We build welding lines for plants that make large steel frames and boxes, and we need a welding robot for them: a six-axis arm on its own overhead travelling axes, nine axes in all. Today welders climb round these workpieces, and seams several metres long are broken off at each move. Cranes and trucks load from the front and the ends, so nothing may stand on the floor there; the strip behind the work is ours. The robot must also reach down into open boxes.

It runs two shifts in a hall with spatter, fume and grinding dust. The raised load must not come down if one drive part breaks, or if power or air fails. The station must suit ISO 10218, with two-channel stops at the machine and at the plant's fence. We expect to install 40 a year.

| Target or limit | Value |
|---|---|
| Travel of the whole arm: along, vertical, across | at least 6.0, 2.1, 2.2 m |
| Speed: along, vertical, across | 8, 5, 12 m/min |
| Reach, first axis to wrist centre | at least 1.8 m |
| Load on the tool flange | 6 kg |
| Tool flange | ISO 9409-1-63-4-M6 |
| Arc and wire | 500 A; 1.2 mm on S 300 spools |
| Wire tip returns within | ±0.5 mm |
| Height | at most 6.2 m |
| Floor strip for base and cabinets | at most 10.5 × 1.7 m |
| Largest piece to bring in | 6 m, 3 t |
| Floor | 300 mm reinforced concrete, up to 20 mm out of level |
| Supply | 400 V three-phase, at most 37 kW |

The designer's answer:

**One side only**

The floor in front must stay free, and that settles the layout. A portal would be stiffer, but its second leg needs a track where the trucks load. So I take a column that travels on a track behind the work, with a level beam that climbs it and reaches out over the workpiece. The arm hangs under a carriage on the beam. Standing on top, it would have to reach round a beam 460 mm deep before it got into a box.

I estimate 420 kg for the carriage with its arm, and 1.75 t for everything that climbs, centred about 2.3 m out from the track's middle. The platform, column and cabinets add about 3.5 t. The rails lie 380 mm either side of the middle. About the front rail, the beam side tips with 17.2 kN × 1.92 m = 33 kN·m, and the platform rights with 34 kN × 0.38 m = 13 kN·m. On plain wheels the station would fall over. The rear rail must therefore pull down with about 20 / 0.76 = 26 kN, which calls for profile rails and an anchored track. I use size 45 with three blocks a side: on average about 9 kN up on each rear block and 26 kN down on each front one.

**Sag**

With the carriage fully out, the moment at the beam's root is about 34 kN·m. The beam is a welded box, 460 × 460 mm, with 10 mm sides and 12 mm chords. Its second moment is about 5.6 × 10⁸ mm⁴, so the stress is only 15 MPa and stiffness decides. The carriage's 4.1 kN at 3.5 m bends the beam by FL³/3EI = 0.5 mm. An open section would be lighter, but an arm stretched along the track twists the beam with about 1.4 kN·m, and a closed box resists that far better.

The column matters as much. It is 620 mm square in 15 mm plate. With the beam at the top, the same load tilts it enough to lower the carriage by another 0.6 mm. A 400 mm column of the same plate has a quarter of the second moment, and would give over 2 mm. The sag repeats, so it can be taught out, and a laser seam finder beside the torch takes up what the workpiece adds.

**A lift that cannot drop**

A counterweight would put another 1.75 t on the column, so the lift is driven directly by rack and pinion. Holding 17.2 kN on a 51 mm radius through 71:1 takes 12.4 N·m from a 28 N·m motor. The motor's brake is no help if the gearbox or pinion breaks, so each rail also has its own spring-applied brake of 15 kN, opened by air over oil. Together they hold 30 kN; one alone would not hold the load. A worn brake would then show only when the gearbox breaks, so before each shift the controller closes the brakes with the beam low over the work but clear of its buffers, and the drive presses down on them with 5 kN. They must then hold 17.2 + 5 = 22.2 kN, which one alone cannot. If they slip, the drive catches the beam and the lift stays locked. Bellows with steel slats keep spatter off the column's rails.

The platform has the same motor with a 40:1 planetary gearbox. Moving 5.2 t at 0.5 m/s² takes 2.6 kN, and the drive is rated for 12 kN. The carriage needs about 0.8 kN at 2 m/s² and has 4 kN.

**An arm with its cable inside**

A torch cable tied along the outside would catch on the box walls. I lead it through the forearm, an open fork and a hollow last axis. Between forearm and wrist it still bows out of the open side, because the wrist needs the slack; near a wall that bow must be watched. The link lengths are 200, 790, 225 and 1,080 mm, so the reach is 200 + 790 + √(225² + 1,080²) = 2,093 mm.

The second axis is the hard one. Stretched level, with 50 kg at 0.4 m, 50 kg at 0.85 m, 25 kg at 1.35 m and 11 kg at 2.0 m, it holds about 1,160 N·m. Its reducer is rated for 1,070 N·m and peaks at 2,690. So the stretched pose is one to pass through, not one to weld in for long. This is why the links from the elbow outward are cast in A356, while the base, turret and upper arm are ductile iron. The third axis carries about 300 N·m of the elbow, forearm and tool, against 390. At the wrist, 6 kg centred 150 mm beyond the flange makes 6 × 9.81 × 0.25 = 15 N·m, and the wrist itself adds about 2, against 21. The first axis stands upright, so weight puts no torque on it. It has a hollow reducer, and a tube of 52 mm bore takes the power, signal, welding and media lines through it.

The first axis turns ±185°, more than once round, so a fixed stop is impossible. A dog on the turret drags a slider a little way until it meets a polyurethane block.

**Making forty a year**

The large frames are laser-cut plate and sawn sections, welded. Dies or forgings would not pay, and screwed frames would lose stiffness. Welding distorts them, so long seat bars go on at 25 mm, the weldment is stress-relieved, and the seats are milled and ground to 21 mm. Column and beam have two bars for each rail, so that a gantry machine with a 3 m table can finish them in two settings.

The track is 8.25 m long and would not pass the gate. I make it in three like sections of 2.75 m with bolted flanges; rails and racks bridge the joints. Each foot stands on jack screws over an anchored pad, and the hold-down studs leave 27 mm to raise it.

The arm's housings are sand cast, since they are closed, curved shapes and forty sets carry the patterns. Draft and 3 mm of machining stock go into the shape. The two fork covers are sintered in PA12, one shape for both sides, with no mould. Motors, reducers, rails, racks, chains and the welding set are bought.

**Lines, assembly and service**

Three energy chains serve the three travels, and the lines are clamped at every chain end. The cabinets and welding source ride on shelves at the platform's end, so only mains, return, air, gas and the fence line run through the chain along the track.

The track is set first, levelled, bolted, anchored and doweled. Then come the platform, column, saddle, beam and carriage. The arm is built from its turret and base outward and goes up as one unit on four M16 screws and two dowels. Each linear axis has a lubricator for its blocks and pinion. The three belts are tensioned by sliding their motor plates, and the spool comes off after one knob.

**Check against the brief**

- Travel: met. Between limit cams there are 6.81 m along and 2.38 m vertically; across, 2.50 m.
- Speed: met by gearing. 8, 5 and 12 m/min need about 1,000, 1,110 and 2,000 rpm from motors rated at 1,500, 1,500 and 3,000.
- Reach: met, 2.09 m.
- Tool load: 6 kg is met at the wrist, but missed for long holds at full stretch, where the second axis needs about 1,160 N·m against 1,070. The castings must be weighed and the reducer's life worked out. The controller refuses welds in poses that ask more than 1,070 N·m of this axis: a straight arm tipped 23° off level needs 1,160 × cos 23° = 1,068 N·m, and still reaches 0.20 + 1.89 × cos 23° = 1.94 m, which the weighing must confirm.
- Tool flange and wire: met by the flange's hole pattern, four M6 on a 63 mm circle round a 40 mm register, and the S 300 holder.
- Arc: the bought set is rated for 500 A, but at 39 V that is 19.5 kW. At a usual efficiency of 85% it draws 23 kW, more than the 22 kVA of its 32 A branch. Breaker and cable must go up to 40 A, as the contactors already are; then to be tested.
- Return within ±0.5 mm: to be tested.
- Height: met by the structure, 5.50 m, and for the arm only by a limit in the controller. If the arm pointed upward with the beam at its top, the second axis would be 3.94 m up, and upper arm, forearm and torch would add 0.72 + 1.10 + 0.55 m, which makes 6.3 m. The controller therefore refuses every pose of the nine axes that brings any part of arm or torch above 6.1 m.
- Floor strip: met, 9.24 × 1.47 m. At the far end the cabinets overhang the track by 0.9 m, so the fence must allow for that.
- Largest piece: met. The column is 5.1 m long and about 2.1 t; its four walls alone are 1.44 t.
- Floor: met for level, 27 mm against 20. The anchors are to be checked with the foundation.
- Supply: 37 kW is 53 A at 400 V, behind a 63 A switch. The welding source takes about 23 kW, the controller 4 and the linear axes 3, in all 30 kW: met on paper; to be measured.
- Load that must not fall: met on paper if both rail brakes close; to be tested with the full load.
- ISO 10218: the two-channel stop circuit is there; to be validated.
- Open boxes: the wrist centre hangs up to 0.515 + 0.79 + 1.10 = 2.41 m below the carriage. Whether that depth, and the room for the cable's bow, are enough depends on the box sizes, which I must ask of the buyer.
- Two shifts in spatter and dust: not shown. The beam's rails have only the blocks' wipers, and its rack and the track's rack lie open. All need covers, which aren't in the model yet. The guides' life must be worked out for the most loaded block.

Two more weak spots remain. Under the beam, software stops the second axis short of its full range. And with the upper arm laid level near the end of that range, the harness loop can brush a hanging encoder lead. Before release that lead must get a holder that keeps it clear, or the axis an earlier stop.

The brake test, the height limit and the limits on the second axis are settings of the controller, and have no shape in the model that follows. I release no station before its brake test and its height limit work; the torque limit must be confirmed once the castings are weighed.

design.py (build123d, millimetres) builds the pieces and their assembly, and ends with product, the parts list, where each made piece names the folder of its shop programs. Its other words: bodies: what moves as one, the first standing still; joins: how the copies of a body hold; joints: a tree, each at 0 in the pose drawn; after: joints that move first; holds_by: the pair that keeps a setting, or hand, or load; stops: copies that meet at the end of a range; couples: gears, screws, belts and cables; followers: pushed along until they touch; cables: drawn only; order: each copy with the way it comes from, and how far; show: about six seconds of the product at work; stands: false if it is held, hung or bolted down; mounted: what a wall, door or bench holds; pushed: stays until it is moved on; slings: cloth or cord fast to two bodies; yearly: how many are made in a year; spec: the ratings, loads, sizes and flows of such a product; drives: what moves each axis; tools: tool points with their payload; tolerances: datums, sizes and fits that matter, by piece. Part 1 of 8:

FILE: design.py
"""Nine-axis welding station: floor track, column, cantilever beam and an inverted hollow-wrist arm."""
import math
from bisect import bisect
from collections import namedtuple
from functools import cache
from itertools import accumulate

from build123d import *


PX, MX, PY, MY, PZ, MZ = (1, 0, 0), (-1, 0, 0), (0, 1, 0), (0, -1, 0), (0, 0, 1), (0, 0, -1)
SIDES = (-1, 1)
CUT = Mode.SUBTRACT


def spot(point, z=PZ, x=None):
    """A place whose z axis points along z."""
    return Location(Plane(point, x_dir=x or (PY if abs(z[0]) == 1 else PX), z_dir=z))


def ring(count, circle, start=0):
    """Evenly spaced points on a bolt circle."""
    turns = [math.radians(start + 360 * k / count) for k in range(count)]
    return [(circle / 2 * math.cos(t), circle / 2 * math.sin(t)) for t in turns]


def corners(dx, dy):
    return [(i * dx / 2, j * dy / 2) for i in SIDES for j in SIDES]


def row(count, pitch):
    return [(k - (count - 1) / 2) * pitch for k in range(count)]


def side_by_side(lines, gap=2):
    """The middle of each line in a row; lines gives their diameters."""
    edges = [0, *accumulate(d + gap for d in lines.values())]
    return {line: (a + b - edges[-1]) / 2 for line, a, b in zip(lines, edges, edges[1:])}


def on(place, points, z=0, flip=False):
    """Places on a face, at height z; flipped, they look the other way."""
    return [place * spot((x, y, z), MZ if flip else PZ) for x, y in points]


# ---------------------------------------------------------------- standard sizes
PITCH = {3: 0.5, 4: 0.7, 5: 0.8, 6: 1, 8: 1.25, 10: 1.5, 12: 1.75, 16: 2, 20: 2.5}
CLEAR = {3: 3.4, 4: 4.5, 5: 5.5, 6: 6.6, 8: 9, 10: 11, 12: 13.5, 16: 17.5, 20: 22}
COARSE = {4: 4.8, 6: 7}  # ISO 273 coarse, for long rows
CAP_HEAD = {3: (5.5, 2.5), 4: (7, 3), 5: (8.5, 4), 6: (10, 5), 8: (13, 6), 10: (16, 8), 12: (18, 10), 16: (24, 14), 20: (30, 17)}  # ISO 4762: head, key
BUTTON_HEAD = {3: (5.7, 1.65, 2), 4: (7.6, 2.2, 2.5), 5: (9.5, 2.75, 3), 6: (10.5, 3.3, 4)}  # ISO 7380: head, height, key
NUT = {4: (7, 3.2), 5: (8, 4.7), 8: (13, 6.8), 20: (30, 18)}  # ISO 4032: across flats, height
SUNK_HEAD = 2.24  # ISO 10642: head over thread
KEY = {8: (3, 1.2), 11: (4, 1.5), 14: (5, 2), 19: (6, 2.5), 22: (6, 2.5), 32: (10, 3), 35: (10, 3), 46: (6, 1.5), 50: (14, 3.5), 55: (6, 1.5), 60: (18, 4), 84: (12, 3)}  # shaft: key width, height proud
SHRINK, TUBE_PRESS, SEAL_PRESS = 0.05, 0.08, 0.25  # interference of a ground hub, of a turned tube, and of a seal's or grommet's rubber jacket
PRESS, BEARING_PRESS, SLIP = 0.02, 0.01, 0.03  # interference of a large and of a small bearing ring; play of a keyed hub on the shaft of a motor or of a strain wave gear
PILOT_PLAY = 0.06  # play of a spigot in its register
LEAD_IN = (1, 30)  # at the mouth of a register or a seal's seat: width, angle to the axis
EDGE_BREAK = 0.3  # on cut edges that lie open to the hand. It is drawn only where neither chamfer mill nor tumbler can make it, and the fitter files it
ZERO_MARK = 4  # reamed for the mastering gauge

Guide = namedtuple("Guide", "rail_w rail_h rail_screw rail_pitch rail_grip height width length holes screw")
GUIDE_45 = Guide(45, 38, 12, 105, 21, 60, 120, 140, (80, 100), 12)  # size 45 profile rail, flanged block
GUIDE_35 = Guide(34, 29, 8, 80, 17, 48, 100, 112, (62, 82), 10)  # size 35 profile rail, flanged block
Rack = namedtuple("Rack", "module width to_pitch to_holes screw grip pinion lead")  # helical; the pinion's working diameter, and the travel of one turn
RACK_4 = Rack(4, 39, 35, 12, 8, 30, 102, 320)  # stock rack 39 x 39; 24 teeth
RACK_3 = Rack(3, 29, 26, 9, 8, 20, 60, 180)  # stock rack 29 x 29; 18 teeth
RACK_PITCH = 125  # of the racks' screws
RACK_PAD_W, TIP_CLEAR = 28, 3  # a rack's seat ends short of the pinion's tooth tips
PINION_PLATE, PINION_SCREW, PINION_PROUD = (76, 12), 12, 1  # the end plate bears on the pinion, which stands proud of its shaft
# Seat bars are welded on last, and the weldment is stress-relieved. Its seats are then milled true on the gantry machine, finish-ground in one setting, and stay bare.
GRIND = 0.5  # what the mill leaves for the slideway grinder
PAD_STOCK, SEAT_STOCK = 4, 2  # for weld distortion (ISO 13920 class E): on the long seat bars, and on the short seats of plates
PAD_GAP = 20  # the rails of column and beam lie on two bars each, one for each setting on the gantry machine's table
FIXTURE_HOLES = corners(180, 300)  # hold saddle plate, beam flange and column foot on the gantry machine
PAD_T, BLOCK_SEAT = 25 - PAD_STOCK, 130
RAIL_PIN, RAIL_PIN_PROUD, RACK_PIN = (8, 20), 6, (8, 40)  # one rail of each axis is pushed against a row of pins, and the other is set from it

Servo = namedtuple("Servo", "frame circle screw ear pilot shaft reach stator brake cap rotor_d rotor_l")
SERVO_180 = Servo(180, 200, 12, 18, 114.3, 35, 65, 160, 65, 50, 100, 95)  # X and Z
SERVO_130 = Servo(130, 145, 8, 12, 110, 22, 50, 112, 38, 50, 68, 72)  # Y, J1 and J2
SERVO_100 = Servo(100, 115, 8, 10, 95, 19, 40, 90, 32, 33, 46, 55)  # J3
SERVO_60L = Servo(60, 70, 5, 7, 50, 14, 30, 90, 36, 30, 29, 52)  # J4
SERVO_60S = Servo(60, 70, 5, 7, 50, 11, 25, 60, 32, 26, 29, 28)  # J5 and J6
SERVO_PILOT_H = 3

Cycloid = namedtuple("Cycloid", "outer pilot circle count screw flange length rear carrier out_circle out_count out_screw")
RV_J1 = Cycloid(250, 199, 233, 8, 10, 25, 68, 8, 165, 130, 8, 12)  # size 100C, hollow
RV_J2 = Cycloid(244, 208, 226, 12, 10, 30, 65, 20, 172, 130, 8, 12)  # size 110E
RV_J3 = Cycloid(190, 160, 175, 16, 8, 24, 55, 18, 130, 96, 8, 10)  # size 40E
Planetary = namedtuple("Planetary", "flange flange_t holes screw pilot body length adapter shaft reach")
X_GEARBOX = Planetary(210, 20, 176, 12, 160, 170, 170, 75, 50, 137)
Y_GEARBOX = Planetary(150, 15, 124, 8, 90, 115, 198, 52, 32, 71)

# ---------------------------------------------------------------- cables and hoses: diameters, in the order in which they lie
CORES = range(4)  # mains and welding return run through the low X chain as single cores of 16 and 35 mm2
X_LINES = {"air": 8, "gas": 10, **{("return", k): 11 for k in CORES}, **{("mains", k): 10 for k in CORES}, "fence": 8}
SERVO_LINES = {"power": 13, "encoder": 9}  # screened: 4 x 2.5 mm2 with a brake pair, and four pairs
AXIS_LINES = {"control": 16, **{(axis, kind): d for axis in "XZY" for kind, d in SERVO_LINES.items()}}  # from the pale box through the column's foot
SUPPLY_LINES = {"air": 8, "media": 24, "welding": 20, "power": 18, "signal": 14}
EARTH_D, EARTH_THREAD, EARTH_COLLAR, LUG_RING_T, LUG_REACH = 10, 8, 3, 2, 30  # 16 mm2, as the mains cores
ARM_LINES = {"earth": EARTH_D, "control": 12, **{(axis, kind): d for axis in "ZY" for kind, d in SERVO_LINES.items()}, **SUPPLY_LINES}  # up the column and along the beam
ENTRY_ROWS = {-14: {"fence": 8, "mains": 24, "earth": EARTH_D, "source": 18, "bus": 10, "controller": 16}, 14: {**dict(reversed(AXIS_LINES.items())), "resistor": 8}}
X_LANE, LANE = side_by_side(X_LINES), side_by_side(ARM_LINES)
GROMMET = {line: (x, y) for y, lines in ENTRY_ROWS.items() for line, x in side_by_side(lines, 6).items()}

# ---------------------------------------------------------------- track
TRACK_END, SECTION, SECTIONS = 1380, 22 * RACK_PITCH, 3  # the sections are drilled alike
SECTION_PART = SECTION - 2  # walls, seat bars, covers and troughs: only the girders' flanges meet
SECTION_Y = [TRACK_END - SECTION * (k + 0.5) for k in range(SECTIONS)]
TRACK_START = TRACK_END - SECTION * SECTIONS
JOINT_Y = [y - SECTION / 2 for y in SECTION_Y[:-1]]
FOOT_PITCH, FIRST_FOOT, FEET = 1000, 595, 3  # of a section
SECTION_FEET = [SECTION / 2 - FIRST_FOOT - FOOT_PITCH * k for k in range(FEET)]
FOOT_Y = [at + y for at in SECTION_Y for y in SECTION_FEET]
FLOOR_PAD, FOOT_X, JACK_Y = (140, 280, 20), 615, 65
SLEEPER, SLEEPER_Z, CROSS_TIE = (1300, 200, 20), 25, (60, 100, 8, 12)
GIRDER, GIRDER_X = (200, 100, 8, 12), 335  # box section: width, height, wall, corner
GIRDER_Z = SLEEPER_Z + SLEEPER[2]
GIRDER_TOP, GIRDER_OUT = GIRDER_Z + GIRDER[1], GIRDER_X + GIRDER[0] / 2
FOOT_WEB = (205, 86, 20)  # a pair at each foot, which runs out between the jack screws
FOOT_WEB_Y = (CROSS_TIE[0] + FOOT_WEB[2]) / 2
WEB_TONGUE, WEB_SLOT = (GIRDER[0] + 150, 72), (FOOT_WEB[2] + 0.4, 78, 3)  # each web passes through both walls of the girder and laps the cross tie
JOINT_FLANGE, JOINT_HOLES, JOINT_SCREW = (300, GIRDER[1], 25 - SEAT_STOCK), corners(252, 52), 16  # on each end of a girder
SPLICE, SPLICE_HOLES, SPLICE_PINS, SPLICE_Z = (260, 70, 12), (-100, -45, 45, 100), row(2, 145), 195
SPLICE_WINDOW = (90, 34, 8)  # in the trough's sides, for the key
WALL_X, WALL_T, WALL_H = 250, 12, 190
X_RAIL_X, X_RAIL_Z, PAD_45 = 380, GIRDER_TOP + PAD_T, 70
END_GAP = 20  # between the end plates and the rails and racks
X_RAIL_HOLES, X_RAIL_PINS, X_END_RAIL = row(26, GUIDE_45.rail_pitch), row(5, 630), SECTION / 2 - END_GAP  # a rail bridges each joint and ends in the middle of a section
X_RAIL_PAD_HOLES = sorted(y - math.copysign(SECTION / 2, y) for y in X_RAIL_HOLES)
X_END_RAIL_HOLES = [y - X_END_RAIL / 2 for y in X_RAIL_PAD_HOLES if y > 0]
X_RACK_Z, X_RACK_L, X_RACK_HOLES = 260, 2000, row(16, RACK_PITCH)  # stock lengths, which bridge the joints too
X_RACK_Y = [TRACK_END - END_GAP - X_RACK_L * (k + 0.5) for k in range(4)]
X_RACK_PAD_HOLES = [y - END_GAP for y in row(SECTION // RACK_PITCH, RACK_PITCH)]
COVER_TOP, COVER_OUT, COVER_T, COVER_LIP, COVER_SKIRT = 345, 505, 3, 42, 85
COVER_HOLES, COVER_SCREW_Z = row(19, 150), 315  # a cover hangs on its inner lip alone, and is stepped on
END_PLATE, X_BUFFER_X, X_BUFFER_Z = (1000, 210, 20), 455, 222
CABLE_HOLE, LEAD_HOLE, TRACK_CABLE_Z = 140, 22, 165
BUFFER_63, BUFFER_50 = (63, 80, 12), (50, 56, 10)  # polyurethane: diameter, length, stud
TROUGH, TROUGH_X = (SECTION_PART, 210, 100, 3), 60  # guides the chain with 2 to each side; welded to the ties, so that its floor is smooth
GLIDE_BAR, GLIDE_HOLES, GLIDE_GRIP = (25, 1370, 45), row(3, 400), 10  # past its fixed end, the chain's upper run slides on these, over the lines on the trough's floor
GLIDE_SLOT = 6  # the middle screw places a bar; the outer two stand in slots, so that the plastic can grow with heat
STATION, STATION_AT = (80, 180, 70), (-200, TRACK_START - 320)  # stop and reset buttons and the gate switch's socket; it is hung outside the user's fence

# ---------------------------------------------------------------- platform and column
DECK, DECK_Z = (1140, 1450, 40), 360
DECK_TOP = DECK_Z + DECK[2]
CARRIER, CARRIER_Z, HAUNCH = (195, 1160, 30), X_RAIL_Z + GUIDE_45.height - SEAT_STOCK, (60, 40)  # the haunch fills the corner under carrier and skirt
SKIRT_X, SKIRT_T, SKIRT_Z = 510, 60, CARRIER_Z - HAUNCH[1]
SKIRT_WINDOW, SKIRT_WINDOW_Y, SKIRT_WINDOW_Z = (190, 75), row(3, 340), 292
X_BLOCK_Y, KEY_HOLE = row(3, 500), 22  # the key reaches the blocks' screws through the deck
DECK_COVER, DECK_COVER_AT, DECK_COVER_HOLES = (110, 260, 8), (-470, -425), [(0, y) for y in row(2, 200)]
X_DRIVE = (-WALL_X + RACK_4.to_pitch + RACK_4.pinion / 2, 580)
LUBRICATOR, X_LUBRICATOR_AT, DECK_LEAD_HOLES = (90, 90, 130), (220, 590), [(-540, 620), (540, 620), (-35, 580)]  # one on each linear axis feeds its blocks and pinion
X_TRAVEL = (TRACK_START + BUFFER_63[1] + CARRIER[1] / 2, TRACK_END - BUFFER_63[1] - CARRIER[1] / 2)
COLUMN, COLUMN_X, COLUMN_T = 620, 70, 15
COLUMN_FOOT_X, COLUMN_FOOT_Y, COLUMN_FOOT_T = 395, (-700, 450), 25
COLUMN_Z = DECK_TOP + COLUMN_FOOT_T
LOWER_H, UPPER_H, CAP_T = 2100, 2950, 20
COLUMN_TOP, COLUMN_FACE = COLUMN_Z + LOWER_H + UPPER_H, COLUMN_X - COLUMN / 2
DIAPHRAGM_Z = (1500, 2450, 3500, 4500)
COLUMN_RIB, COLUMN_RIB_Z = (60, 12, 4600), 850
GUSSET_X, GUSSET_T = (COLUMN_FACE + 10, COLUMN_X, COLUMN_FACE + COLUMN - 10), 15
COLUMN_BOLTS = [(x, s * 385) for s in SIDES for x in (-330, -165, 5, 150, 225)] + [(-330, -620), (5, -620), (225, -620), (-372, 0)]
COLUMN_PINS = [(-165, -620), (300, 385)]
SHELF_T, ARM_TUBE, SHELF_ARM_X, SHELF_ARM_END = 15, (80, 60, 8, 12), (-78, 316), -1560
ARM_RIB = (16, 60)  # under each shelf arm
SHELF_Z = 700
SHELF_TOP = SHELF_Z + SHELF_T
BEARER, BEARER_X, BEARER_Y = CROSS_TIE, (130, 760), (-480, -900)
WELDER_SHELF = ((-375, -5), (-1080, -375))
BOX_SHELF = ((-140, 505), (-1585, -1110))
CONTROLLER_SHELF = ((115, 780), (-1020, -350))
WELDER_SHELF_HOLES = [(SHELF_ARM_X[0], -1030), (SHELF_ARM_X[0], -720), (SHELF_ARM_X[0], -420)]
BOX_SHELF_HOLES = [(x, y) for x in SHELF_ARM_X for y in (-1500, -1200)]
CONTROLLER_SHELF_HOLES = [(x, y) for x in (220, 600) for y in BEARER_Y]
WELDER, WELDER_AT, COOLER_H = (300, 600, 500), (-200, -750), 325
SOURCE_SOCKETS, SOCKET_H, PLUG_L = on(spot((0, 45 - WELDER[1] / 2, 155), MY), corners(210, 90)), 22, 40
TAB, TAB_Y, TAB_HOLE, FRONT_TAB_X = (50, 70, 6), row(2, 400), 45, -100
CONTROLLER, CONTROLLER_AT = (520, 600, 900), (405, -685)
CONTROLLER_Z = SHELF_Z + BEARER[1] + SHELF_T
CONTROLLER_HOLES = corners(380, CONTROLLER[1] + 26)
GLAND_X, GLAND_Z, GLAND_L = {"controller": 100, "bus": 138}, 785, 20
PALE_BOX, PALE_BOX_AT, BOX_T, BOX_END_T, LID_H = (550, 400, 268), (170, -1350), 2, 4, 24
BOX_HOLES, LID_HOLES, LID_PULL_AT = corners(490, 340), row(2, 260), (20, 172)
BOX_ENTRY, BOX_ENTRY_AT, CHASSIS = (150, 58), (-40, 115), (520, 370, 6)
Unit = namedtuple("Unit", "size at plugs")  # on the chassis
DRIVES = [Unit((90, 180, 200), (x, 70), 5) for x in (-40, 65, 170)]
CONTACTORS = [Unit((45, 85, 100), (x, -100), 3) for x in (-105, 64)]
SUPPLY, RELAY, TERMINALS = Unit((60, 110, 120), (205, -100), 3), Unit((45, 110, 100), (125, -100), 4), Unit((85, 240, 75), (-175, 20), 5)
IO_BOARD, IO_BOARD_AT, IO_BOARD_HOLES, SPACER_H, BOARD_T = (110, 70), (-20, -105), corners(100, 60), 10, 1.6
STOP_BUTTON_AT, FAN, FAN_AT, FAN_HOLES = (25, 160), (120, 25), (-90, 150), corners(105, 105)
MAIN_SWITCH, MAIN_SWITCH_AT, MAIN_SWITCH_HOLES = (58, 58, 50), (120, 150), corners(72, 72)
VENT, VENT_AT, FILTER = 116, (60, 150), (140, 140, 12)  # the walls are open over the fan's whole bore, behind louvred filters
LOUVRE, LOUVRE_AT, LOUVRE_T = (96, 9), row(10, 12), 3
RESISTOR, RESISTOR_AT = (60, 300, 30), (120, -1290)  # takes the lift's braking energy under the box's shelf
POST, POST_AT, POST_FOOT, POST_HEAD = (70, 70, 4, 6), (-485, 300), (160, 220, 10), (120, 120, 10)
POST_H, POST_FOOT_HOLES, POST_HEAD_HOLES = 450, corners(120, 180), corners(98, 98)
REGULATOR_Z, REGULATOR_HOLES = 345, [(x, 0) for x in row(2, 48)]  # over the post's foot

# ---------------------------------------------------------------- lift
Z_TRAVEL = 1250  # each way
Z_RAIL_Y, Z_RAIL_Z, Z_RAIL_L, Z_RAIL_HOLES = 240, 3300, 3970, row(38, GUIDE_45.rail_pitch)
Z_RAIL_PINS = row(4, 525)  # of each bar
Z_RACK_Z, LONG_RACK, LONG_RACK_HOLES = 2860, 3000, row(24, RACK_PITCH)
Z_SEAT_X = COLUMN_FACE - PAD_T
SADDLE_Z, SADDLE_W, SADDLE_T = (2610, 3950), 620, 30
SADDLE_X = Z_SEAT_X - GUIDE_45.height + SEAT_STOCK - SADDLE_T
Z_BLOCK_Z = (2700, 3170, 3872)  # the upper two pairs span the beam's flange
BRAKE_L, BRAKE_Z, VALVE, VALVE_AT = 220, 2980, (70, 180, 70), (-50, 3160)  # a spring-applied brake on each rail holds the beam if the drive breaks
Z_LUBRICATOR_AT = (240, 2830)
Z_DRIVE, Z_GEARBOX_HOLES = (-30, 2860), [(x, y - 30) for x, y in corners(320, 80)]
Z_GEARBOX_Y, Z_GEARBOX_Z, Z_GEARBOX_X, Z_INPUT = (-170, 110), (2680, 3100), 215, (120, 140)
STRIKER, Z_BUFFER_AT, STOP_LUG = (100, 50, 40), (-283, -120), (100, 75, 40)
GUARD_W, GUARD_T, GUARD_HOLES = 105, 3, row(3, 500)
PLEAT, BELLOWS_T, BELLOWS_TAB, BELLOWS_HOLES = 30, 1.5, 24, row(2, 260)  # depth of a fold; fully drawn out, half a fold is 32 long

# ---------------------------------------------------------------- beam and carriage
FLANGE_Z, FLANGE_W, FLANGE_T = (3230, 3795), 610, 30 - SEAT_STOCK
BEAM_ROOT, BEAM_TIP, BEAM_SPLICE = SADDLE_X - FLANGE_T, -4278, -1890
BEAM_W, BEAM_Z, BEAM_T, BEAM_FLOOR_T = 460, (3230, 3690), 10, 12
BEAM_NOTCH = (97, 28)
FLANGE_BOLTS = [(s * 270, z) for s in SIDES for z in (3285, 3410, 3535, 3745)] + [(y, 3745) for y in row(3, 130)]
FLANGE_PINS = [(s * 270, 3595) for s in SIDES]
SIDE_HOLES = [(-2380 + at + x, 3300) for at in row(4, 950) for x in row(3, 450)]  # tapped, along the lower edge
SIDE_PAD_HOLES = [(x - 2320, z + 3485) for x, z in corners(200, 200)]
SIDE_RIB, SIDE_RIB_Z = (845, 70, 15), (3342, 3650)
TOP_RIB = (1675, 95, 10)
BEAM_DIAPHRAGM_X = (-1100, -1950, -3100)
MOUNT_Z, CARRIAGE, CARRIAGE_X = 3200, (850, 460, 24), -2700  # ground on both sides
Y_SEAT_Z = MOUNT_Z + CARRIAGE[2] + GUIDE_35.height
BEAM_FLOOR_Z = Y_SEAT_Z + PAD_T
Y_RAIL_Y, Y_RAIL_X, Y_RAIL_L, Y_RAIL_HOLES, PAD_35 = 150, -2380, 3640, row(46, GUIDE_35.rail_pitch), 60
Y_RAIL_PINS, Y_LUBRICATOR_AT, Y_LEAD_AT = row(4, 480), (-2345, 135), (-2315, 45)
Y_BLOCK_X, Y_DRIVE, Y_RACK_X = (-2960, -2440), (-2378, -60), -2130
Y_STOP, Y_STOP_X, Y_STOP_Y = (60, 60, 120), (-4245, -497), 185
Y_TRAVEL = (-1000, 1500)
TRAY, TRAY_X, TRAY_SCREW_Z = (BEAM_SPLICE - BEAM_TIP, 285, 120, 3), (BEAM_SPLICE + BEAM_TIP) / 2, SIDE_HOLES[0][1]
TRAY_HOLES = [SIDE_HOLES[k][0] - TRAY_X for k in (0, 2, 4, 5, 7)]
EYE_AT, END_EYE_Z = (-3656, -150), 3330

# ---------------------------------------------------------------- limit switches and energy chains
SWITCH, SWITCH_HOLES, CAM, CAM_H = (60, 24, 20), row(2, 40), (120, 25), {"X": 30, "Z": 55, "Y": 45}  # the cams pass 3 to 5 from switches that sense at 8
X_SWITCH_Y, Z_SWITCH_AT, Y_SWITCH_AT = 250, (130, 3200), (-2700, 60)
Y_TRIP = 10  # the cams of Y begin so far past the ends of its travel, short of its buffers
CHAIN_W, CHAIN_H, CHAIN_WALL, CHAIN_TAB, CHAIN_HOLES = 200, 45, 4, 40, row(2, 184)
CLAMP, CLAMP_AXIS = (24, CHAIN_W, 36), CHAIN_H / 2 - CHAIN_WALL  # a split block grips every line, at each chain end and along duct and tray
Chain = namedtuple("Chain", "outer fixed moving")  # size over the loop; straight runs from the loop to the two ends
X_CHAIN, X_LOOP_Y = Chain(DECK_Z - GIRDER_TOP - TROUGH[3], 3500, 450), 870
Z_CHAIN, Z_LOOP = Chain(345, 720, 720), (460, 2430)
Y_CHAIN, Y_LOOP = Chain(345, 870, 720), (-3300, 370)
CHAIN_POST, DRIVER_W, DRIVER_T, DRIVER_Y = (305, 40, 30), 100, 8, (165, 590, 262)
DRIVER_HOLES, DECK_CABLE_HOLE, COLUMN_CABLE_HOLE = [(x, 190) for x in row(2, 60)], (COLUMN_X, 100), (110, 130)
DUCT, DUCT_X, DUCT_Z, DUCT_CLAMPS = (2000, 2 * Z_LOOP[0] - COLUMN, 60, 3), 130, 2200, row(4, 640)  # up the column's back
ROOT_TRAY, ROOT_TRAY_CLAMPS = (1200, 345, 90, 3), [(-740, Z_LOOP[0]), (-1250, Z_LOOP[0]), (-1830, Y_LOOP[1])]  # under the beam's side rib
ROOT_TRAY_X, ROOT_TRAY_HOLES = BEAM_SPLICE + 2 + ROOT_TRAY[0] / 2, [x for x, _ in SIDE_HOLES[8:11]]

J1_X = -2880
J2_OUT, J2_UP, UPPER_ARM, ELBOW_OFFSET, FOREARM, WRIST = 200, 515, 790, 225, 1080, 100
POSE = {"J1": 0, "J2": -33.5, "J3": 21.5, "J4": -45, "J5": 65, "J6": -35}
RANGE = {"J1": (-185, 185), "J2": (-95, 155), "J3": (-228, 85), "J4": (-165, 165), "J5": (-115, 140), "J6": (-350, 350)}
STOCK = 3  # machining stock of the castings
BASE_FOOT, BASE_FOOT_T, BASE_BOLTS, BASE_R, BASE_H = 410, 32, corners(340, 340), 193, 187
BASE_PINS, BASE_RIB_AT = [(s * 190, -110) for s in SIDES], 138
BASE_SLOT, BASE_SLOT_DEEP = (14, 12 + SLIP), 18  # one dowel stands in a hole and the other in this slot, so that any arm goes on any carriage
BASE_DECK, TURRET_Z = 97, 190
DRAIN, BASE_DRAINS, TURRET_DRAINS, ARM_DRAINS = 6.6, ring(4, 216, 45), [(-92, 131), (-92, -131), (0, -160), (92, -131)], [(s * x, z) for x, z in ((66, 150), (56, 680)) for s in (-1, 1)]  # they also take the fixture's screws
J1_CARRIER_Z = TURRET_Z - RV_J1.length
PLUG_BOSS_W, PLUG_BOSS_Y, PLUG_Z = 296, 201, 58
PLUG_BOX, PLUG_BOX_X, PLUG_BOX_HOLES, PLUG_POCKET = (170, 100, 36), -55, corners(156, 86), (146, 80, 30)
MEDIA_PLATE, MEDIA_PLATE_X, MEDIA_PLATE_HOLES = (100, 100, 8), 88, corners(86, 86)  # welding current, water and gas stay out of the plug box
Socket = namedtuple("Socket", "at hole flange pitch")
POWER_SOCKET, SIGNAL_SOCKET, WELDING_SOCKET = Socket((-50, 0), 41, 51, 39.7), Socket((53, 0), 25, 32, 24.6), Socket((-20, -17), 30, 40, 32)  # MIL-DTL-5015 shell 28, MIL-DTL-26482 shell 16, EN 60974-12 size 70-95
FEEDER_SOCKET, COUPLINGS = (21, -17), [(x, 20) for x in row(3, 25)]  # the couplings lie lowest
CELL_BOARD, CELL_BOARD_AT, CELL_BOARD_HOLES = (76, 56), Pos(5, 0) * Rot(0, 0, 90), corners(66, 46)
CELL_Y, CELL_PEGS = (9.5, -8.5), [(-23.25, 6), (23.25, -6)]  # two AA holders, each with two pegs
CABLE_TUBE, CABLE_TUBE_TOP = (60, 52), 240
J1_MODULE, J1_TEETH, J1_GEAR_Z, J1_SUN = 2, (22, 77), (201, 217), 84
J1_OFFSET, J1_MOTOR_Z = J1_MODULE * sum(J1_TEETH) / 2, 251
# J1 turns more than once round, so its stop is dragged a little way by the turret's dog. The slider then runs into a polyurethane block, which takes a full-speed overrun
# in half its length against the stop sector. The base's bored wall bears the slider; the pins only keep it down
DRAG_R, DRAG_Z, DRAG_BORE, DRAG_BAND, DRAG_TOOTH = 150, 125, 350, (128, 174), (40, 25, 32)
DRAG_PLAY, DRAG_STROKE, DRAG_PIN_TURN = 17.5, 17, 45  # degrees
DRAG_PIN, DRAG_SLOT, DRAG_PLATE = 16, 19, 30
DRAG_T = DRAG_PLATE - 2 * GRIND
J1_BUFFER, J1_BUFFER_R, J1_BUFFER_TURN, J1_BUFFER_HOLE = (40, 90, 35), 148.5, 124, (0, 30)
J1_SECTOR_HOLES = [ring(1, 2 * DRAG_R, turn)[0] for turn in row(4, 18)]
TURRET_R, TURRET_WALL, J2_FACE, J2_MOTOR_Y = 195, 10, -40, 5
TURRET_ROWS = [(205, -20, 186, -105, 140, 2.4, 0), (255, 0, 226, -95, 162, 2.8, 0), (310, 22, 255, -72, 182, 3.3, 0), (400, 50, 298, -45, 198, 4, 0),
               (470, 60, 328, -35, 205, 5, 0), (500, 62, 337, -34, 206, 5, 0), (653, 62, 338, -34, 206, 5, 0)]
WINDOW_R, WINDOW_TIP = 100, (134, 325, 20)
SPOOL_PAD, SPOOL_PAD_Y, SPOOL_PAD_HOLES, SPOOL_AT, SPOOL_BAR_T = (-20, 216), 200, row(2, 36), (-70, 535), 10
SPOOL, SPOOL_OUTLET, SPOOL_GUARD_HOLES = (300, 103, 50.5), (-315, 672), [(10, -48), (50, -120)]  # EN ISO 544 S 300
SPOOL_HUB, SPOOL_PIN_AT = 50, (0, -44.5)
OUTLET_PLATE, OUTLET_HOLES, OUTLET_TURN, OUTLET_REACH, HOLDER_Z = (100, 60, 4), corners(72, 40), 235, 130, 262
HUB_Y, HUB_SEAT_Y, ARM_BACK_Y, ARM_WALL = -105, -130, -206, 8
UPPER_ARM_ROWS = [(z, -w, w, -204, -113, 5, -158) for z, w in ((-128, 130), (15, 131), (110, 114), (230, 91), (400, 82), (560, 81), (690, 90), (775, 99), (886, 99))]
ARM_WINDOW_Z, ARM_WINDOW = (200, 590), 30
HUB_OPENING, HUB_RIM, COVER_RIM = {"J2": 168, "J3": 126}, 13, 20  # rims round a reducer's carrier and round the opening
STOP_RADIUS, STOP_PIN, STOP_BUSH, STOP_SLEEVE, STOP_T = {"J2": 150, "J3": 122}, {"J2": 20, "J3": 16}, {"J2": 36, "J3": 30}, {"J2": (52, 29), "J3": (44, 25)}, 20
GREASE_HOLES, J1_GREASE_Z = {"J1": [(-30, s * 74) for s in SIDES], "J2": ring(2, 152), "J3": ring(2, 118)}, 241  # one to fill and one to drain
CLIP_Z, CLIP_X, CLIP_RING, CLIP_T, FEEDER_CLIP_AT = (200, 620), 30, (45, 29.5), 3, (-225, -45)  # the ring's centre from the clip's screw
ELBOW_R, ELBOW_WALL, J3_FACE, J3_MOTOR_Y, J3_BARREL_Y, J3_WINDOW_R = 100, 8, -50, -10, 135, 85
ELBOW_ROWS = [(-88, -46, 164, -45, 68, 3.8, 0), (70, 42, 176, -48, 72, 4, 0), (120, 85, 198, -60, 78, 4, 0), (180, 99, 217, -76, 82, 4, 0), (225, 101, 217, -82, 83, 4, 0)]
ELBOW_RIBS = [((92, -30), (160, 125), 84), ((108, 250), (200, 250), 97)]  # down the neck and along the J4 housing: from, to, height
J4_R, J4_REAR, J4_WALL, J4_FLANGE, J4_FRONT = 92, 95, (140, 155), (190, 212), 222
J4_CENTRES, J4_SHIFT = 99.2, (-5, 2)  # of the 400 belt; the motor's plate slides in to take the belt, and out to tension it
J4_MOTOR, J4_PLATE_T, J4_PLATE_HOLES = (0.8 * J4_CENTRES, -0.6 * J4_CENTRES), 8, [ring(1, 152, turn)[0] for turn in (28, 108, 178, 258)]
J4_FIXED_HOLES, J4_OUT_HOLES, J4_BORE, J4_SHAFT = ring(8, 100, 22.5), ring(8, 132, 22.5), 48, 55  # size 32 large-bore strain wave gear
J4_TUBE, J4_COLLAR, J4_WINDOW, J4_WINDOW_AT = (46, 42), (50, 14), 25, (20, -55)  # the belt is seen and its tension tried through the window
FEEDER_PAD_Z, FEEDER_PAD_HOLES, FEEDER_BRACKET_T = 108, [(x, y) for x in (-30, 10) for y in (-20, 30)], 6
FEEDER, FEEDER_X, FEEDER_HOLES, INSULATOR_T = (212, 140, 165), -194, corners(150, 80), 30
FEEDER_FLANGE_HOLES, HOSE_HOLE_X = [(x - 200, -40) for x in row(3, 57)], -350
FOREARM_NECK, FORK_X, FORK_FLANGE, FORK_HOLES, FORK_PILOT = 56, 510, (160, 114, 20), corners(128, 76), 70
FOREARM_RIDGE = [(230, 88), (250, 97), (285, 96), (420, 55)]  # four ribs run out along the cone: x, radius of the crest
FORK_SIDE, FORK_GAP, FORK_H, FORK_TIP_R, CROTCH_X, CROTCH_R = 78, 50, 57, 49, 840, 36
FORK_BAY, FORK_LID_Z, FORK_LID_HOLES = ((535, 826), 60), -54, [(x, s * 69) for x in (560, 702, 815) for s in SIDES]
WRIST_MOTOR_X, WRIST_MOTOR_Z, MOTOR_PLATE, MOTOR_PLATE_HOLES = {"J5": 655, "J6": 750}, 14, (120, 72, 5), corners(92, 44)
MOTOR_SHIFT, MOTOR_WINDOW = (-2, 8), (74, 64, 10)  # toward the wrist, so that the belt goes over the pulleys' flanges
FORK_COVER_X, FORK_COVER_H, FORK_COVER_T = 545, 30, 3
FORK_COVER_HOLES = [(x, s * z) for x, z in ((570, 42), (860, 41), (1020, 39)) for s in SIDES]
BELT_PITCH, BELT_W, WRIST_BELT_Y, J4_BELT_X = 5, 10, 90, 100  # 5M belts
PULLEY_TEETH = {"J4": (32, 48), "J5": (20, 30), "J6": (20, 20)}
TORCH_CABLE = 30  # of a water-cooled 500 A torch
WRIST_SIDE, WRIST_R, WRIST_NOSE = 48, 46, 50
YOKE_Y, YOKE_X = (-38, 19), 12  # the wrist is open between its cheeks, back from this wall, so that the torch cable swings freely with J5
CHAMBER_X, CHAMBER_Y, J6_SEAL = 18, 27, (40, 47, 4)  # floors of the bevel pair's closed grease chamber
J5_CASE_HOLES, (J5_PIN, *J5_OUT_HOLES), J5_SEAT = ring(6, 71), ring(6, 27), 64  # size 17 strain wave gear
J6_CASE_HOLES, J6_OUT_HOLES, J6_OUT_X, J6_PILOT, J6_SHAFT, J6_BORE = ring(8, 85, 22.5), ring(4, 56, 22.5), 88, 76, 46, 41  # size 25 large-bore strain wave gear
J6_TUBE = (J6_SEAL[0], 37)
SHAFT_BEARING, WRIST_BEARING = (12, 28, 8), (50, 80, 10)  # 6001 and 16010: bore, outside, width
SHAFT_SEAL, SHAFT_SEAL_Y = (12, 24, 7), 59  # on a shoulder between the bevel shaft's bearings
TRUNNION_END, TRUNNION_HOLES, TRUNNION_SPIGOT, TRUNNION_FLANGE = 76, ring(2, 65, 60) + ring(2, 65, 120), 56, (74, 6)
BEVEL_MODULE, BEVEL_TEETH, BEVEL_FACE = 1.5, (34, 48), 8
J6_COLLAR, J6_COLLAR_X = 52, 33  # on the J6 gear's input; it takes the bevel wheel's thrust
PINION_HUB, WHEEL_HUB, WHEEL_HUB_END = 22, 62, 41  # the wheel's hub reaches over the collar, on which its set screw bears
TOOL_D, TOOL_PILOT, TOOL_HOLES, TOOL_PIN = 80, 40, ring(4, 63, 45), (31.5, 0)  # ISO 9409-1-63-4-M6
TORCH_MOUNT, NECK_D, NECK_BEND, NECK_ANGLE, NECK_OUT = 150, 22, 335, 45, 150
MOUNT_D, FINDER_SPACER, FINDER_HOLES, FINDER_BACK = 84, (60, 30, 35), (25, 60), 46
MOUNT_PORT, MOUNT_PORT_Z, CRASH_SOCKET_Z = 5.5, 56, 82  # the sensors' leads pass into the mount to the torch cable's plug


# ================================================================ features
def block(x, y, z, mode=Mode.ADD):
    """A box between limits."""
    with Locations((sum(x) / 2, sum(y) / 2, sum(z) / 2)):
        Box(abs(x[1] - x[0]), abs(y[1] - y[0]), abs(z[1] - z[0]), mode=mode)


def about(size, middle=0):
    return (middle - size / 2, middle + size / 2)


def rod(d, z0, z1, mode=Mode.ADD):
    with Locations((0, 0, (z0 + z1) / 2)):
        Cylinder(d / 2, abs(z1 - z0), mode=mode)


def bore(d, z0, z1):
    rod(d, z0, z1, CUT)


def holes(points, d, z0, z1):
    with Locations(*points):
        bore(d, z0, z1)


def outline(points):
    """A face through (x, y) corners; a third figure rounds that corner."""
    with BuildSketch() as s:
        area = sum(a[0] * b[1] - b[0] * a[1] for a, b in zip(points, points[1:] + points[:1]))
        Polygon(*[p[:2] for p in (points if area > 0 else points[::-1])], align=None)
        for p in points:
            if len(p) > 2:
                fillet(s.vertices().sort_by_distance((p[0], p[1], 0))[0], p[2])
    return s.sketch


def spun(points, mode=Mode.ADD):
    """A (radius, z) profile turned about z."""
    add(Solid.revolve(Plane.XZ * outline(points).face(), 360, Axis.Z), mode=mode)


def prism(face, z0, z1, mode=Mode.ADD, taper=0):
    """A sketch drawn from z0 to z1; with taper it narrows toward z1."""
    add(extrude(Pos(0, 0, z0) * face, abs(z1 - z0), dir=PZ if z1 > z0 else MZ, mode=Mode.PRIVATE) if not taper else
        Solid.extrude_taper((Pos(0, 0, z0) * face).face() if z1 > z0 else -(Pos(0, 0, z0) * face).face(), (0, 0, z1 - z0), taper), mode=mode)


def rounded_box(w, h, r):
    with BuildSketch() as s:
        RectangleRounded(w, h, r)
    return s.sketch


def two_rounds(a, ra, b, rb):
    """Two circles and the tangents between them."""
    a, b = Vector(a), Vector(b)
    way, lean = (b - a).normalized(), math.degrees(math.acos((ra - rb) / (b - a).length))
    left, right = way.rotate(Axis.Z, lean), way.rotate(Axis.Z, -lean)
    with BuildSketch() as s:
        with BuildLine():
            ThreePointArc(a + left * ra, a - way * ra, a + right * ra)
            Line(a + right * ra, b + right * rb)
            ThreePointArc(b + right * rb, b + way * rb, b + left * rb)
            Line(b + left * rb, a + left * ra)
        make_face()
    return s.sketch


def strip(points, t, r):
    """The section of a bent sheet along its middle line, with inside radius r."""
    points = [Vector(p) for p in points]
    ways = [(b - a).normalized() for a, b in zip(points, points[1:])]
    normals = [Vector(-w.Y, w.X) for w in ways]
    sides = []
    for s in SIDES:
        side = [tuple(points[0] + normals[0] * s * t / 2)[:2]]
        for p, u, v, m, n in zip(points[1:], ways, ways[1:], normals, normals[1:]):
            side.append((*tuple(p + (m + n) * (s * t / 2 / (1 + m.dot(n))))[:2], r if u.cross(v).Z * s > 0 else r + t))
        sides.append(side + [tuple(points[-1] + normals[-1] * s * t / 2)[:2]])
    return outline(sides[0] + sides[1][::-1])


def tapped(places, size, depth):
    """Blind threads below each place, with the tap drill's run-out and point."""
    drill, foot = (size - PITCH[size]) / 2, depth + 2 * PITCH[size]
    with Locations(*places):
        spun([(0, 0), (size / 2, 0), (size / 2, -depth), (drill, -depth), (drill, -foot), (0, -foot - drill / math.tan(math.radians(59)))], CUT)


def sunk(points, size, top):
    """Countersunk clearance holes through a plate that lies on z = 0."""
    head, hole = SUNK_HEAD * size / 2, CLEAR[size] / 2
    with Locations(*points):
        spun([(0, 0), (hole, 0), (hole, top - head + hole), (head, top), (0, top)], CUT)


def keyed(d, z0, z1, mode=Mode.ADD):
    """The parallel key of a shaft, or its keyway in a hub."""
    width, proud = KEY[d]
    block((0 if mode == CUT else d / 2 - 2, d / 2 + proud + 0.2 * (mode == CUT)), about(width), (z0, z1), mode)


def pin_holes(places, d, depth):
    """Blind reamed holes below each place, with the drill's point."""
    with Locations(*places):
        spun([(0, 3), (d / 2, 3), (d / 2, -depth), (0, -depth - d / 2 / math.tan(math.radians(59)))], CUT)


Seat = namedtuple("Seat", "at size high hollow mouth", defaults=(0, 0))  # a machined face: round or (length, width); the stock over it; the cored hole in it; the height of its lead-in


def machined(seats):
    lead, steep = LEAD_IN[0], LEAD_IN[0] / math.tan(math.radians(LEAD_IN[1]))
    for seat in seats:
        with Locations(seat.at):
            if isinstance(seat.size, tuple):
                block(about(seat.size[0]), about(seat.size[1]), (0, seat.high), CUT)
            elif seat.mouth:
                r = seat.size / 2
                spun([(0, 0), (r, 0), (r, seat.mouth - steep), (r + lead, seat.mouth), (0, seat.mouth)], CUT)
            else:
                bore(seat.size, 0, seat.high)


def arc_band(inner, outer, half, z0, z1):
    """Part of a ring, so many degrees to each side of +x."""
    add(Solid.revolve(Plane.XZ * outline([(inner, z0), (outer, z0), (outer, z1), (inner, z1)]).face(), 2 * half, Axis.Z).rotate(Axis.Z, -half))


def drafted(at, size):
    """A cast face across the parting: it falls away at 1.5 degrees to both sides of the place's x axis."""
    fall = size / 2 * math.tan(math.radians(1.5))
    with Locations(at * spot((0, 0, 0), PX)):
        prism(outline([(-size / 2, -fall), (0, 0), (size / 2, -fall), (size / 2, 10), (-size / 2, 10)]), *about(size), CUT)


def gear_outline(module, teeth, backlash):
    """Involute teeth at 20 degrees; a tooth stands on +x."""
    pitch = module * teeth / 2
    base, root, tip = pitch * math.cos(math.radians(20)), pitch - 1.25 * module, pitch + module
    involute = lambda r: math.tan(a := math.acos(min(base / r, 1))) - a
    half = lambda r: (math.pi * module - 2 * backlash) / 4 / pitch + involute(pitch) - involute(r)
    polar = lambda r, a: (r * math.cos(a), r * math.sin(a))
    radii = [root + (tip - root) * k / 5 for k in range(6)]
    with BuildSketch() as s:
        with BuildLine():
            for k in range(teeth):
                a, step = 2 * math.pi * k / teeth, 2 * math.pi / teeth
                Spline(*[polar(r, a - half(r)) for r in radii])
                ThreePointArc(polar(tip, a - half(tip)), polar(tip, a), polar(tip, a + half(tip)))
                Spline(*[polar(r, a + half(r)) for r in radii[::-1]])
                ThreePointArc(polar(root, a + half(root)), polar(root, a + step / 2), polar(root, a + step - half(root)))
        make_face()
    return s.sketch


# ================================================================ lofted bodies
def section(x, y0, y1, z0, z1, n, mid, slope, side):
    """The outline across X at x: y0 to y1 wide at height mid, z0 to z1 high. n: 2 an ellipse, 3 full, 6 nearly square; (above, below) if they differ. Both halves lean in from mid by slope, the draft."""
    y, half, edges = (y0 + y1) / 2, (y1 - y0) / 2, []
    for high, power in zip((z1 - mid, z0 - mid), n if isinstance(n, tuple) else (n, n)):
        if abs(high) < 1e-6:
            edges.append(Edge.make_line((x, y1, mid), (x, y0, mid)))
            continue
        lean = min(slope * abs(high), 0.6 * half)
        turns = [k * math.pi / 400 for k in range(401)]
        rise = [abs(math.sin(t)) ** (2 / power) if 0 < k < 400 else 0 for k, t in enumerate(turns)]
        fine = [Vector(x, y + (half - lean * r) * math.copysign(abs(math.cos(t)) ** (2 / power), math.cos(t)), mid + high * r) for t, r in zip(turns, rise)]
        run = [0, *accumulate((b - a).length for a, b in zip(fine, fine[1:]))]
        spots = [(bisect(run, s := run[-1] * k / 12) - 1, s) for k in range(1, 12)]
        points = [fine[0], *(fine[i] + (fine[i + 1] - fine[i]) * ((s - run[i]) / (run[i + 1] - run[i])) for i, s in spots), fine[-1]]
        ways = [Vector(0, -lean, way * high).normalized() * (run[-1] / 12) for way in (1, -1)]
        edges.append(Edge.make_spline(points, ways, parameters=list(range(13)), scale=False))
    return Wire([edges[side < 0], Edge.make_line((x, y0, mid), (x, y1, mid))] if side else edges)


def rounded(s, depth, how):
    """Rows that close the end s over depth: a "dome", a barrel about "y" or "z" (which narrows at its tip, for draft), or "flat" with an edge of that radius."""
    x, y0, y1, z0, z1, n, mid = s
    y, out = (y0 + y1) / 2, []
    for f in (0.12, 0.2, 0.3, 0.4, 0.5, 0.6, 0.7, 0.8, 0.87, 0.93, 0.97, 0.99, 1):
        fy, fz = {"dome": (f, f), "y": (1, f), "z": (f, 1 - (1 - f) ** 4 * 1.3), "flat": (1, 1)}[how]
        edge = abs(depth) * (1 - f) * (how == "flat")
        out.append((x + depth * (1 - math.sqrt(1 - f * f)), y + (y0 - y) * fy + edge, y + (y1 - y) * fy - edge, mid + (z0 - mid) * fz + edge, mid + (z1 - mid) * fz - edge, n, mid))
    return out

def even(rows):
    """Rows at even steps, on curves that pass through the given ones and never overshoot them: a loft through uneven sections bulges."""
    flat = [(*r[:5], *(r[5] if isinstance(r[5], tuple) else (r[5], r[5])), r[6]) for r in rows]
    steps = [math.hypot(b[0] - a[0], max(abs(v - u) for u, v in zip(a[1:5], b[1:5]))) for a, b in zip(flat, flat[1:])]
    rates = [[(v - u) / h for u, v in zip(a, b)] for a, b, h in zip(flat, flat[1:], steps)]
    slopes = [rates[0], *([2 * p * q / (p + q) if p * q > 0 else 0 for p, q in zip(a, b)] for a, b in zip(rates, rates[1:])), rates[-1]]
    out, count = [], min(max(round(sum(steps) / 15), 20), 40)
    for i in range(count):
        s, k = i * sum(steps) / (count - 1), 0
        while k < len(steps) - 1 and s > steps[k]:
            s, k = s - steps[k], k + 1
        t, h = s / steps[k], steps[k]
        r = [(1 + 2 * t) * (1 - t) ** 2 * a + t * (1 - t) ** 2 * h * p + t * t * (3 - 2 * t) * b + t * t * (t - 1) * h * q for a, b, p, q in zip(flat[k], flat[k + 1], slopes[k], slopes[k + 1])]
        out.append((*r[:5], (r[5], r[6]), r[7]))
    return out


def laid(rows, wall, start, end, past):
    rows = [(*r[:5], r[5] if len(r) > 5 else 2.5, r[6] if len(r) > 6 else (r[3] + r[4]) / 2) for r in rows]
    if wall:
        slope = lambda k, i: (rows[min(k + 1, len(rows) - 1)][i] - rows[max(k - 1, 0)][i]) / (rows[min(k + 1, len(rows) - 1)][0] - rows[max(k - 1, 0)][0])
        rows = [(r[0], *(r[i] + wall * math.hypot(1, slope(k, i)) * (1 if i % 2 else -1) for i in range(1, 5)), *r[5:]) for k, r in enumerate(rows)]
    for way, how in ((1, start), (-1, end)):
        first, rest = (rows[0], rows[1:]) if way > 0 else (rows[-1], rows[-2::-1])
        first = (first[0] + way * (wall if how else -past * bool(wall)), *first[1:])
        rows = ((rounded(first, way * max(how[0] - wall, 1), how[1]) if how else [first]) + rest)[::way]
    return even(rows)


def body(rows, wall=0.0, start=None, end=None, side=0, past=1.0, draft=1.5, at=Plane.XY):
    """A smooth solid along X through rows (x, y0, y1, z0, z1, n, mid); n and mid may be left off; mid = z0 (a flat bottom) is for solid bodies with square or dome ends only.
    start, end: (depth, "dome", "y", "z" or "flat") closes that end inside the first or last x, round or with an edge radius, and the next row lies further in than depth; None cuts it square and leaves it open.
    With wall: the room inside, which runs past an open end. side: 1 or -1 gives only what lies above or below mid; a room then reaches 1 past it, so that a half shell is the one less the other. at: where X, Y and Z lie."""
    rows = [(*r[:6], r[6] - side * bool(wall)) for r in laid(rows, wall, start, end, past)]
    near = [(rows[max(k - 1, 0)], rows[min(k + 1, len(rows) - 1)]) for k in range(len(rows))]
    steep = [min(math.hypot(1, max(abs(b[1] - a[1]), abs(b[2] - a[2])) / (b[0] - a[0])), 4) for a, b in near]
    return Solid.make_loft([at * section(*r, math.tan(math.radians(draft)) * s, side) for r, s in zip(rows, steep)])


UPRIGHT = Plane((0, 0, 0), x_dir=PZ, z_dir=PY)  # rows run along z and part at y = mid


# ================================================================ shapes that many pieces share
def middle(limits):
    return sum(limits) / 2


def span(limits):
    return limits[1] - limits[0]


def shifted(points, origin):
    return [(x - origin[0], y - origin[1]) for x, y in points]


def slab(size):
    """A plate about the origin, lying on z = 0."""
    block(about(size[0]), about(size[1]), (0, size[2]))


def tube(section, length):
    """A box section along y, its underside on z = 0."""
    w, h, wall, r = section
    with Locations(spot((0, 0, h / 2), MY)):
        prism(rounded_box(w, h, r) - rounded_box(w - 2 * wall, h - 2 * wall, r - wall), *about(length))


def folded(points, t, r, length):
    """A sheet bent along y; points are its middle line in (x, z)."""
    with Locations(spot((0, 0, 0), MY)):
        prism(strip(points, t, r), *about(length))


def filed(edges, size=EDGE_BREAK):
    """A size of 0 leaves the edges as they are cut."""
    if size:
        chamfer(edges, size)


def end_edges(p):
    """Round both ends of a section that runs along y."""
    faces = p.faces().sort_by(Axis.Y)
    return faces[0].edges() + faces[-1].edges()


def cut_edges(p, t):
    """Along the whole outline of a bent sheet."""
    return p.faces().filter_by(GeomType.PLANE).filter_by(lambda f: 2 * f.area < t * f.outer_wire().length).edges().filter_by(lambda e: e.length > t + 1)


def make_flat(size):
    with BuildPart() as p:
        slab(size)
    return p.part


def make_shaped(points, t):
    with BuildPart() as p:
        with BuildSketch():
            add(outline(points))
        extrude(amount=t)
    return p.part


def rail_pins(guide, places):
    return [((guide.rail_w + RAIL_PIN[0]) / 2, y) for y in places]


def rack_pins(places):
    """Between the last two screws at each end; drilled and reamed through the rack, once it is set."""
    return [(0, middle(places[:2])), (0, middle(places[-2:]))]


def make_seat_bar(width, length, places, thread, pins, aside=0):
    with BuildPart() as p:
        block(about(width, aside), about(length), (0, PAD_T))
        holes([(0, y) for y in places], thread, 0, PAD_T)
        holes(pins, RAIL_PIN[0], 0, PAD_T)
    return p.part


def make_half_pad(guide, width, rail_holes, pins):
    count = len(rail_holes) // 2
    return make_seat_bar(width, count * guide.rail_pitch - PAD_GAP, row(count, guide.rail_pitch), guide.rail_screw, rail_pins(guide, pins))


def make_rack_pad(rack, length, places, pins):
    front = rack.to_pitch - rack.module - TIP_CLEAR - rack.to_holes
    return make_seat_bar(RACK_PAD_W, length, places, rack.screw, pins, front - RACK_PAD_W / 2)


def make_tube(section, length, tops=(), thread=8, edge=0):
    with BuildPart() as p:
        tube(section, length)
        filed(end_edges(p), edge)
        if tops:
            holes([(0, y) for y in tops], thread, section[1] - section[2], section[1])
    return p.part


# ================================================================ track
def make_floor_pad():
    with BuildPart() as p:
        slab(FLOOR_PAD)
        bore(20, 0, FLOOR_PAD[2])
        holes([(0, s * 118) for s in SIDES], CLEAR[16], 0, FLOOR_PAD[2])  # for the floor anchors
    return p.part


def make_sleeper():
    with BuildPart() as p:
        slab(SLEEPER)
        holes([(s * FOOT_X, 0) for s in SIDES], CLEAR[20], 0, SLEEPER[2])
        holes(corners(2 * FOOT_X, 2 * JACK_Y), 20, 0, SLEEPER[2])
    return p.part


def make_cross_tie():
    return make_tube(CROSS_TIE, 2 * GIRDER_X - GIRDER[0])


def make_foot_web():
    (w, h, t), (reach, deep) = FOOT_WEB, WEB_TONGUE
    return make_shaped([(0, 0), (w, 0), (w, 25), (130, 75), (0, h), (-reach, h, 20), (-reach, h - deep, 20), (0, h - deep)], t)


def make_track_girder():
    with BuildPart() as p:
        tube(GIRDER, SECTION - 2 * JOINT_FLANGE[2])
        with Locations(*[spot((0, y + s * FOOT_WEB_Y, GIRDER[1] / 2), PX) for y in SECTION_FEET for s in SIDES]):
            prism(rounded_box(*WEB_SLOT), *about(GIRDER[0]), CUT)
    return p.part


def make_girder_flange(hole):
    with BuildPart() as p:
        slab(JOINT_FLANGE)
        holes(JOINT_HOLES, hole, 0, JOINT_FLANGE[2])
    return p.part


def section_at(y):
    return int((TRACK_END - y) // SECTION)


X_RACK_PAD_PINS = [(x, at + y - SECTION_Y[section_at(at + y)]) for at in X_RACK_Y for x, y in rack_pins(X_RACK_HOLES)]


def make_splice_plate():
    with BuildPart() as p:
        slab(SPLICE)
        holes([(x, 0) for x in SPLICE_HOLES], CLEAR[12], 0, SPLICE[2])
        holes([(x, 0) for x in SPLICE_PINS], 10, 0, SPLICE[2])
    return p.part


def at_wall_ends(places):
    return [(math.copysign(SECTION / 2, x) - x, SPLICE_Z - GIRDER_TOP - WALL_H / 2) for x in places]


def make_track_wall():
    with BuildPart() as p:
        slab((SECTION_PART, WALL_H, WALL_T))
        holes([(x, COVER_SCREW_Z - GIRDER_TOP - WALL_H / 2) for x in COVER_HOLES], 6, 0, WALL_T)
        holes(at_wall_ends(SPLICE_HOLES), 12, 0, WALL_T)
        holes(at_wall_ends(SPLICE_PINS), 10, 0, WALL_T)
    return p.part


def make_track_end_plate():
    with BuildPart() as p:
        slab(END_PLATE)
        holes([(s * X_BUFFER_X, X_BUFFER_Z - GIRDER_Z - END_PLATE[1] / 2) for s in SIDES], BUFFER_63[2], 0, END_PLATE[2])
        holes([(TROUGH_X, TRACK_CABLE_Z - GIRDER_Z - END_PLATE[1] / 2)], CABLE_HOLE, 0, END_PLATE[2])
    return p.part


def make_track_cover(edge=EDGE_BREAK):
    t, w = COVER_T, COVER_OUT - WALL_X
    with BuildPart() as p:
        folded([(-t / 2, -COVER_LIP), (-t / 2, -t / 2), (w - 30, -t / 2), (w - t / 2, -30), (w - t / 2, -COVER_SKIRT)], t, t, SECTION_PART)
        filed(end_edges(p), edge)
        with Locations(spot((0, 0, COVER_SCREW_Z - COVER_TOP), PX)):
            holes([(y, 0) for y in COVER_HOLES], COARSE[6], -t, 0)
    return p.part


def channel(size):
    length, w, h, t = size
    folded([((t - w) / 2, h), ((t - w) / 2, t / 2), ((w - t) / 2, t / 2), ((w - t) / 2, h)], t, t, length)


X_CHAIN_FIXED_Y, X_CHAIN_MOVING_Y = (X_LOOP_Y - run - CHAIN_TAB / 2 for run in X_CHAIN[1:])
